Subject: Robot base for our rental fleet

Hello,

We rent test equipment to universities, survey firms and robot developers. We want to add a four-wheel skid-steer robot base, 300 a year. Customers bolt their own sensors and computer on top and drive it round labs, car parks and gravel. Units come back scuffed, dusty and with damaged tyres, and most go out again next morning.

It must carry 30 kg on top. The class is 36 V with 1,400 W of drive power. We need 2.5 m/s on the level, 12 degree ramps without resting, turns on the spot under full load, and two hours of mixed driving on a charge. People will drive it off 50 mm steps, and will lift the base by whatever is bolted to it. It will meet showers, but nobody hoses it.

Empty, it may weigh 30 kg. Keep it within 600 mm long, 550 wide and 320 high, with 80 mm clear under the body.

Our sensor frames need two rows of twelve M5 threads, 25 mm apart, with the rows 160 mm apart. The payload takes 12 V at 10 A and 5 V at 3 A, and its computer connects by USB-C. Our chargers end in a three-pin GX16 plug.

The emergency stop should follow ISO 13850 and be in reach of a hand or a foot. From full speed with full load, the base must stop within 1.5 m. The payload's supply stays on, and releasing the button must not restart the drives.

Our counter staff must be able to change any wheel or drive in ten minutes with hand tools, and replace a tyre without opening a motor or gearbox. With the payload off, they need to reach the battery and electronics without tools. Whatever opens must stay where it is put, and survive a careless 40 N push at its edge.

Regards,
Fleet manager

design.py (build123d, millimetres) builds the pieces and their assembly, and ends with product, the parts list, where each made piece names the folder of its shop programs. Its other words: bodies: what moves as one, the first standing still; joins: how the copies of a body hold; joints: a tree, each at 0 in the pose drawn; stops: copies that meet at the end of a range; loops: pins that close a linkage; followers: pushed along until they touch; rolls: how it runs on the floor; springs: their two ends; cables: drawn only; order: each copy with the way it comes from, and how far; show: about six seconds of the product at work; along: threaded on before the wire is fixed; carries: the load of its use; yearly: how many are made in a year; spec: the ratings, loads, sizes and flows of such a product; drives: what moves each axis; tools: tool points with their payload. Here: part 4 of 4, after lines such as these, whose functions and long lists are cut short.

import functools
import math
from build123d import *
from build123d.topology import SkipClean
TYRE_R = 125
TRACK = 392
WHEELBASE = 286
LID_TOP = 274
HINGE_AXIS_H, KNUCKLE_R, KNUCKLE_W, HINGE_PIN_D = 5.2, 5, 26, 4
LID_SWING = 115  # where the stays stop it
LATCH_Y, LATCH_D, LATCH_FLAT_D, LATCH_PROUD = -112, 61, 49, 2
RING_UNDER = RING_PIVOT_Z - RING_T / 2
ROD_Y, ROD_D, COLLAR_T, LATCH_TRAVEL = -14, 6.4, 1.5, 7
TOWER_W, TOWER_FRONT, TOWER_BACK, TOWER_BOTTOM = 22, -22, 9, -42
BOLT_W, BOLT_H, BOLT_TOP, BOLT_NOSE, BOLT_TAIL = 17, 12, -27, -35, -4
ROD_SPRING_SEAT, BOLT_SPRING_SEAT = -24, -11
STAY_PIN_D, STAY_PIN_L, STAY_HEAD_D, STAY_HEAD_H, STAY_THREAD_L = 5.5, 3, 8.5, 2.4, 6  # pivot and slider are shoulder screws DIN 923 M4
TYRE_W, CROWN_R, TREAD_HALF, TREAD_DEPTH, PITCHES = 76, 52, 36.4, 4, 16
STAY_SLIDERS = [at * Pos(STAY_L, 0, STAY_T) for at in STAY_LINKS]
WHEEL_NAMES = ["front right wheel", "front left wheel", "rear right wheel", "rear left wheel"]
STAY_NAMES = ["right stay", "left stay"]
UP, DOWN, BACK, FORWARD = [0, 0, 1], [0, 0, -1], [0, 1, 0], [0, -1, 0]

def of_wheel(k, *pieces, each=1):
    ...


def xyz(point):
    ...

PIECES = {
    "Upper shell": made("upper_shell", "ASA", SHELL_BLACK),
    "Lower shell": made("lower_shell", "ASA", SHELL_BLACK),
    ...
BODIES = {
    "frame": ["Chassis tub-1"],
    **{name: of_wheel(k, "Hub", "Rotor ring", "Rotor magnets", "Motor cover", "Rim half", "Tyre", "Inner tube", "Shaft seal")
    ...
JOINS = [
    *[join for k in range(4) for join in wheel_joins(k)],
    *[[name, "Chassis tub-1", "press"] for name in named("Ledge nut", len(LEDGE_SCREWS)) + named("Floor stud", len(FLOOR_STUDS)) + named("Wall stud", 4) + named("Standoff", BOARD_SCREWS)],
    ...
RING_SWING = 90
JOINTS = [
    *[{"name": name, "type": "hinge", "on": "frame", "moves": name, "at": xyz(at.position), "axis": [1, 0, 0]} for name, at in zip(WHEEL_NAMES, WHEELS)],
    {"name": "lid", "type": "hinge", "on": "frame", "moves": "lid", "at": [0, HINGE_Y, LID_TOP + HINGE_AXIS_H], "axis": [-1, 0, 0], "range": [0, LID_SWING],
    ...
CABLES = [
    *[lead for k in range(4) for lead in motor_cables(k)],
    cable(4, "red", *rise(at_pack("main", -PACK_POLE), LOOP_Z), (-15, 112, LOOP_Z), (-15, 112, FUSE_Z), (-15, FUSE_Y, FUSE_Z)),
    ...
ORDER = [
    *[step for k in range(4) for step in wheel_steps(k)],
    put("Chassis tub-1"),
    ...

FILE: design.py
product = {
    "name": "Four-wheel skid-steer robot base",
    "yearly": 300,
    "pieces": PIECES,
    "bodies": BODIES,
    "joins": JOINS,
    "joints": JOINTS,
    "stops": [{"joint": "lid", "at": LID_SWING, "between": [f"Stay rail-{k}", f"Stay slider screw-{k}"]} for k in (1, 2)],
    "loops": [{"between": ["lid", name], "type": "slot", "at": xyz((at * Pos(0, 0, STAY_PIN_L / 2)).position), "axis": [1, 0, 0], "along": BACK} for name, at in zip(STAY_NAMES, STAY_SLIDERS)],
    "followers": [{"joint": "latch rod", "between": ["Latch rod-1", "Latch ring-1"], "toward": -1}, {"joint": "latch bolt", "between": ["Latch bolt-1", "Latch rod-1"], "toward": -1}],
    "springs": [{"copy": "Rod spring-1", "from": ["lid", [0, LATCH_Y + ROD_Y, LID_TOP + ROD_SPRING_SEAT]], "to": ["latch rod", [0, LATCH_Y + ROD_Y, LID_TOP + RING_UNDER - COLLAR_T]]},
                {"copy": "Bolt spring-1", "from": ["lid", [0, LATCH_Y + TOWER_BACK - 2, LID_TOP + BOLT_TOP - BOLT_H / 2]], "to": ["latch bolt", [0, LATCH_Y + BOLT_SPRING_SEAT, LID_TOP + BOLT_TOP - BOLT_H / 2]]}],
    "rolls": {"along": FORWARD, "wheels": [[name, f"Tyre-{k + 1}"] for k, name in enumerate(WHEEL_NAMES)]},
    "drives": [{"joint": name, "by": of_wheel(k, "Stator core", "Rotor magnets"), "rated": 6, "peak": 15, "speed": 1350, "brake": False} for k, name in enumerate(WHEEL_NAMES)],
    "tools": [{"on": "Lid-1", "at": [0, 0, LID_TOP], "payload_kg": 30}],
    "carries": [{"on": ["Lid-1"], "newtons": 300}],
    "cables": CABLES,
    "order": ORDER,
    "show": [{"move": {"roll": 800}, "seconds": 2}, {"move": {"roll": 0}, "seconds": 1.8},
             {"move": {"latch ring": RING_SWING}, "seconds": 0.5}, {"move": {"lid": 110}, "seconds": 1.4}, {"move": {"latch ring": 0}, "seconds": 0.4}],
    "spec": {"size": [WHEELBASE + 2 * TYRE_R, TRACK + TYRE_W, LID_TOP + HINGE_AXIS_H + KNUCKLE_R], "grams": 23500, "volts": 36, "watts": 1400},
}
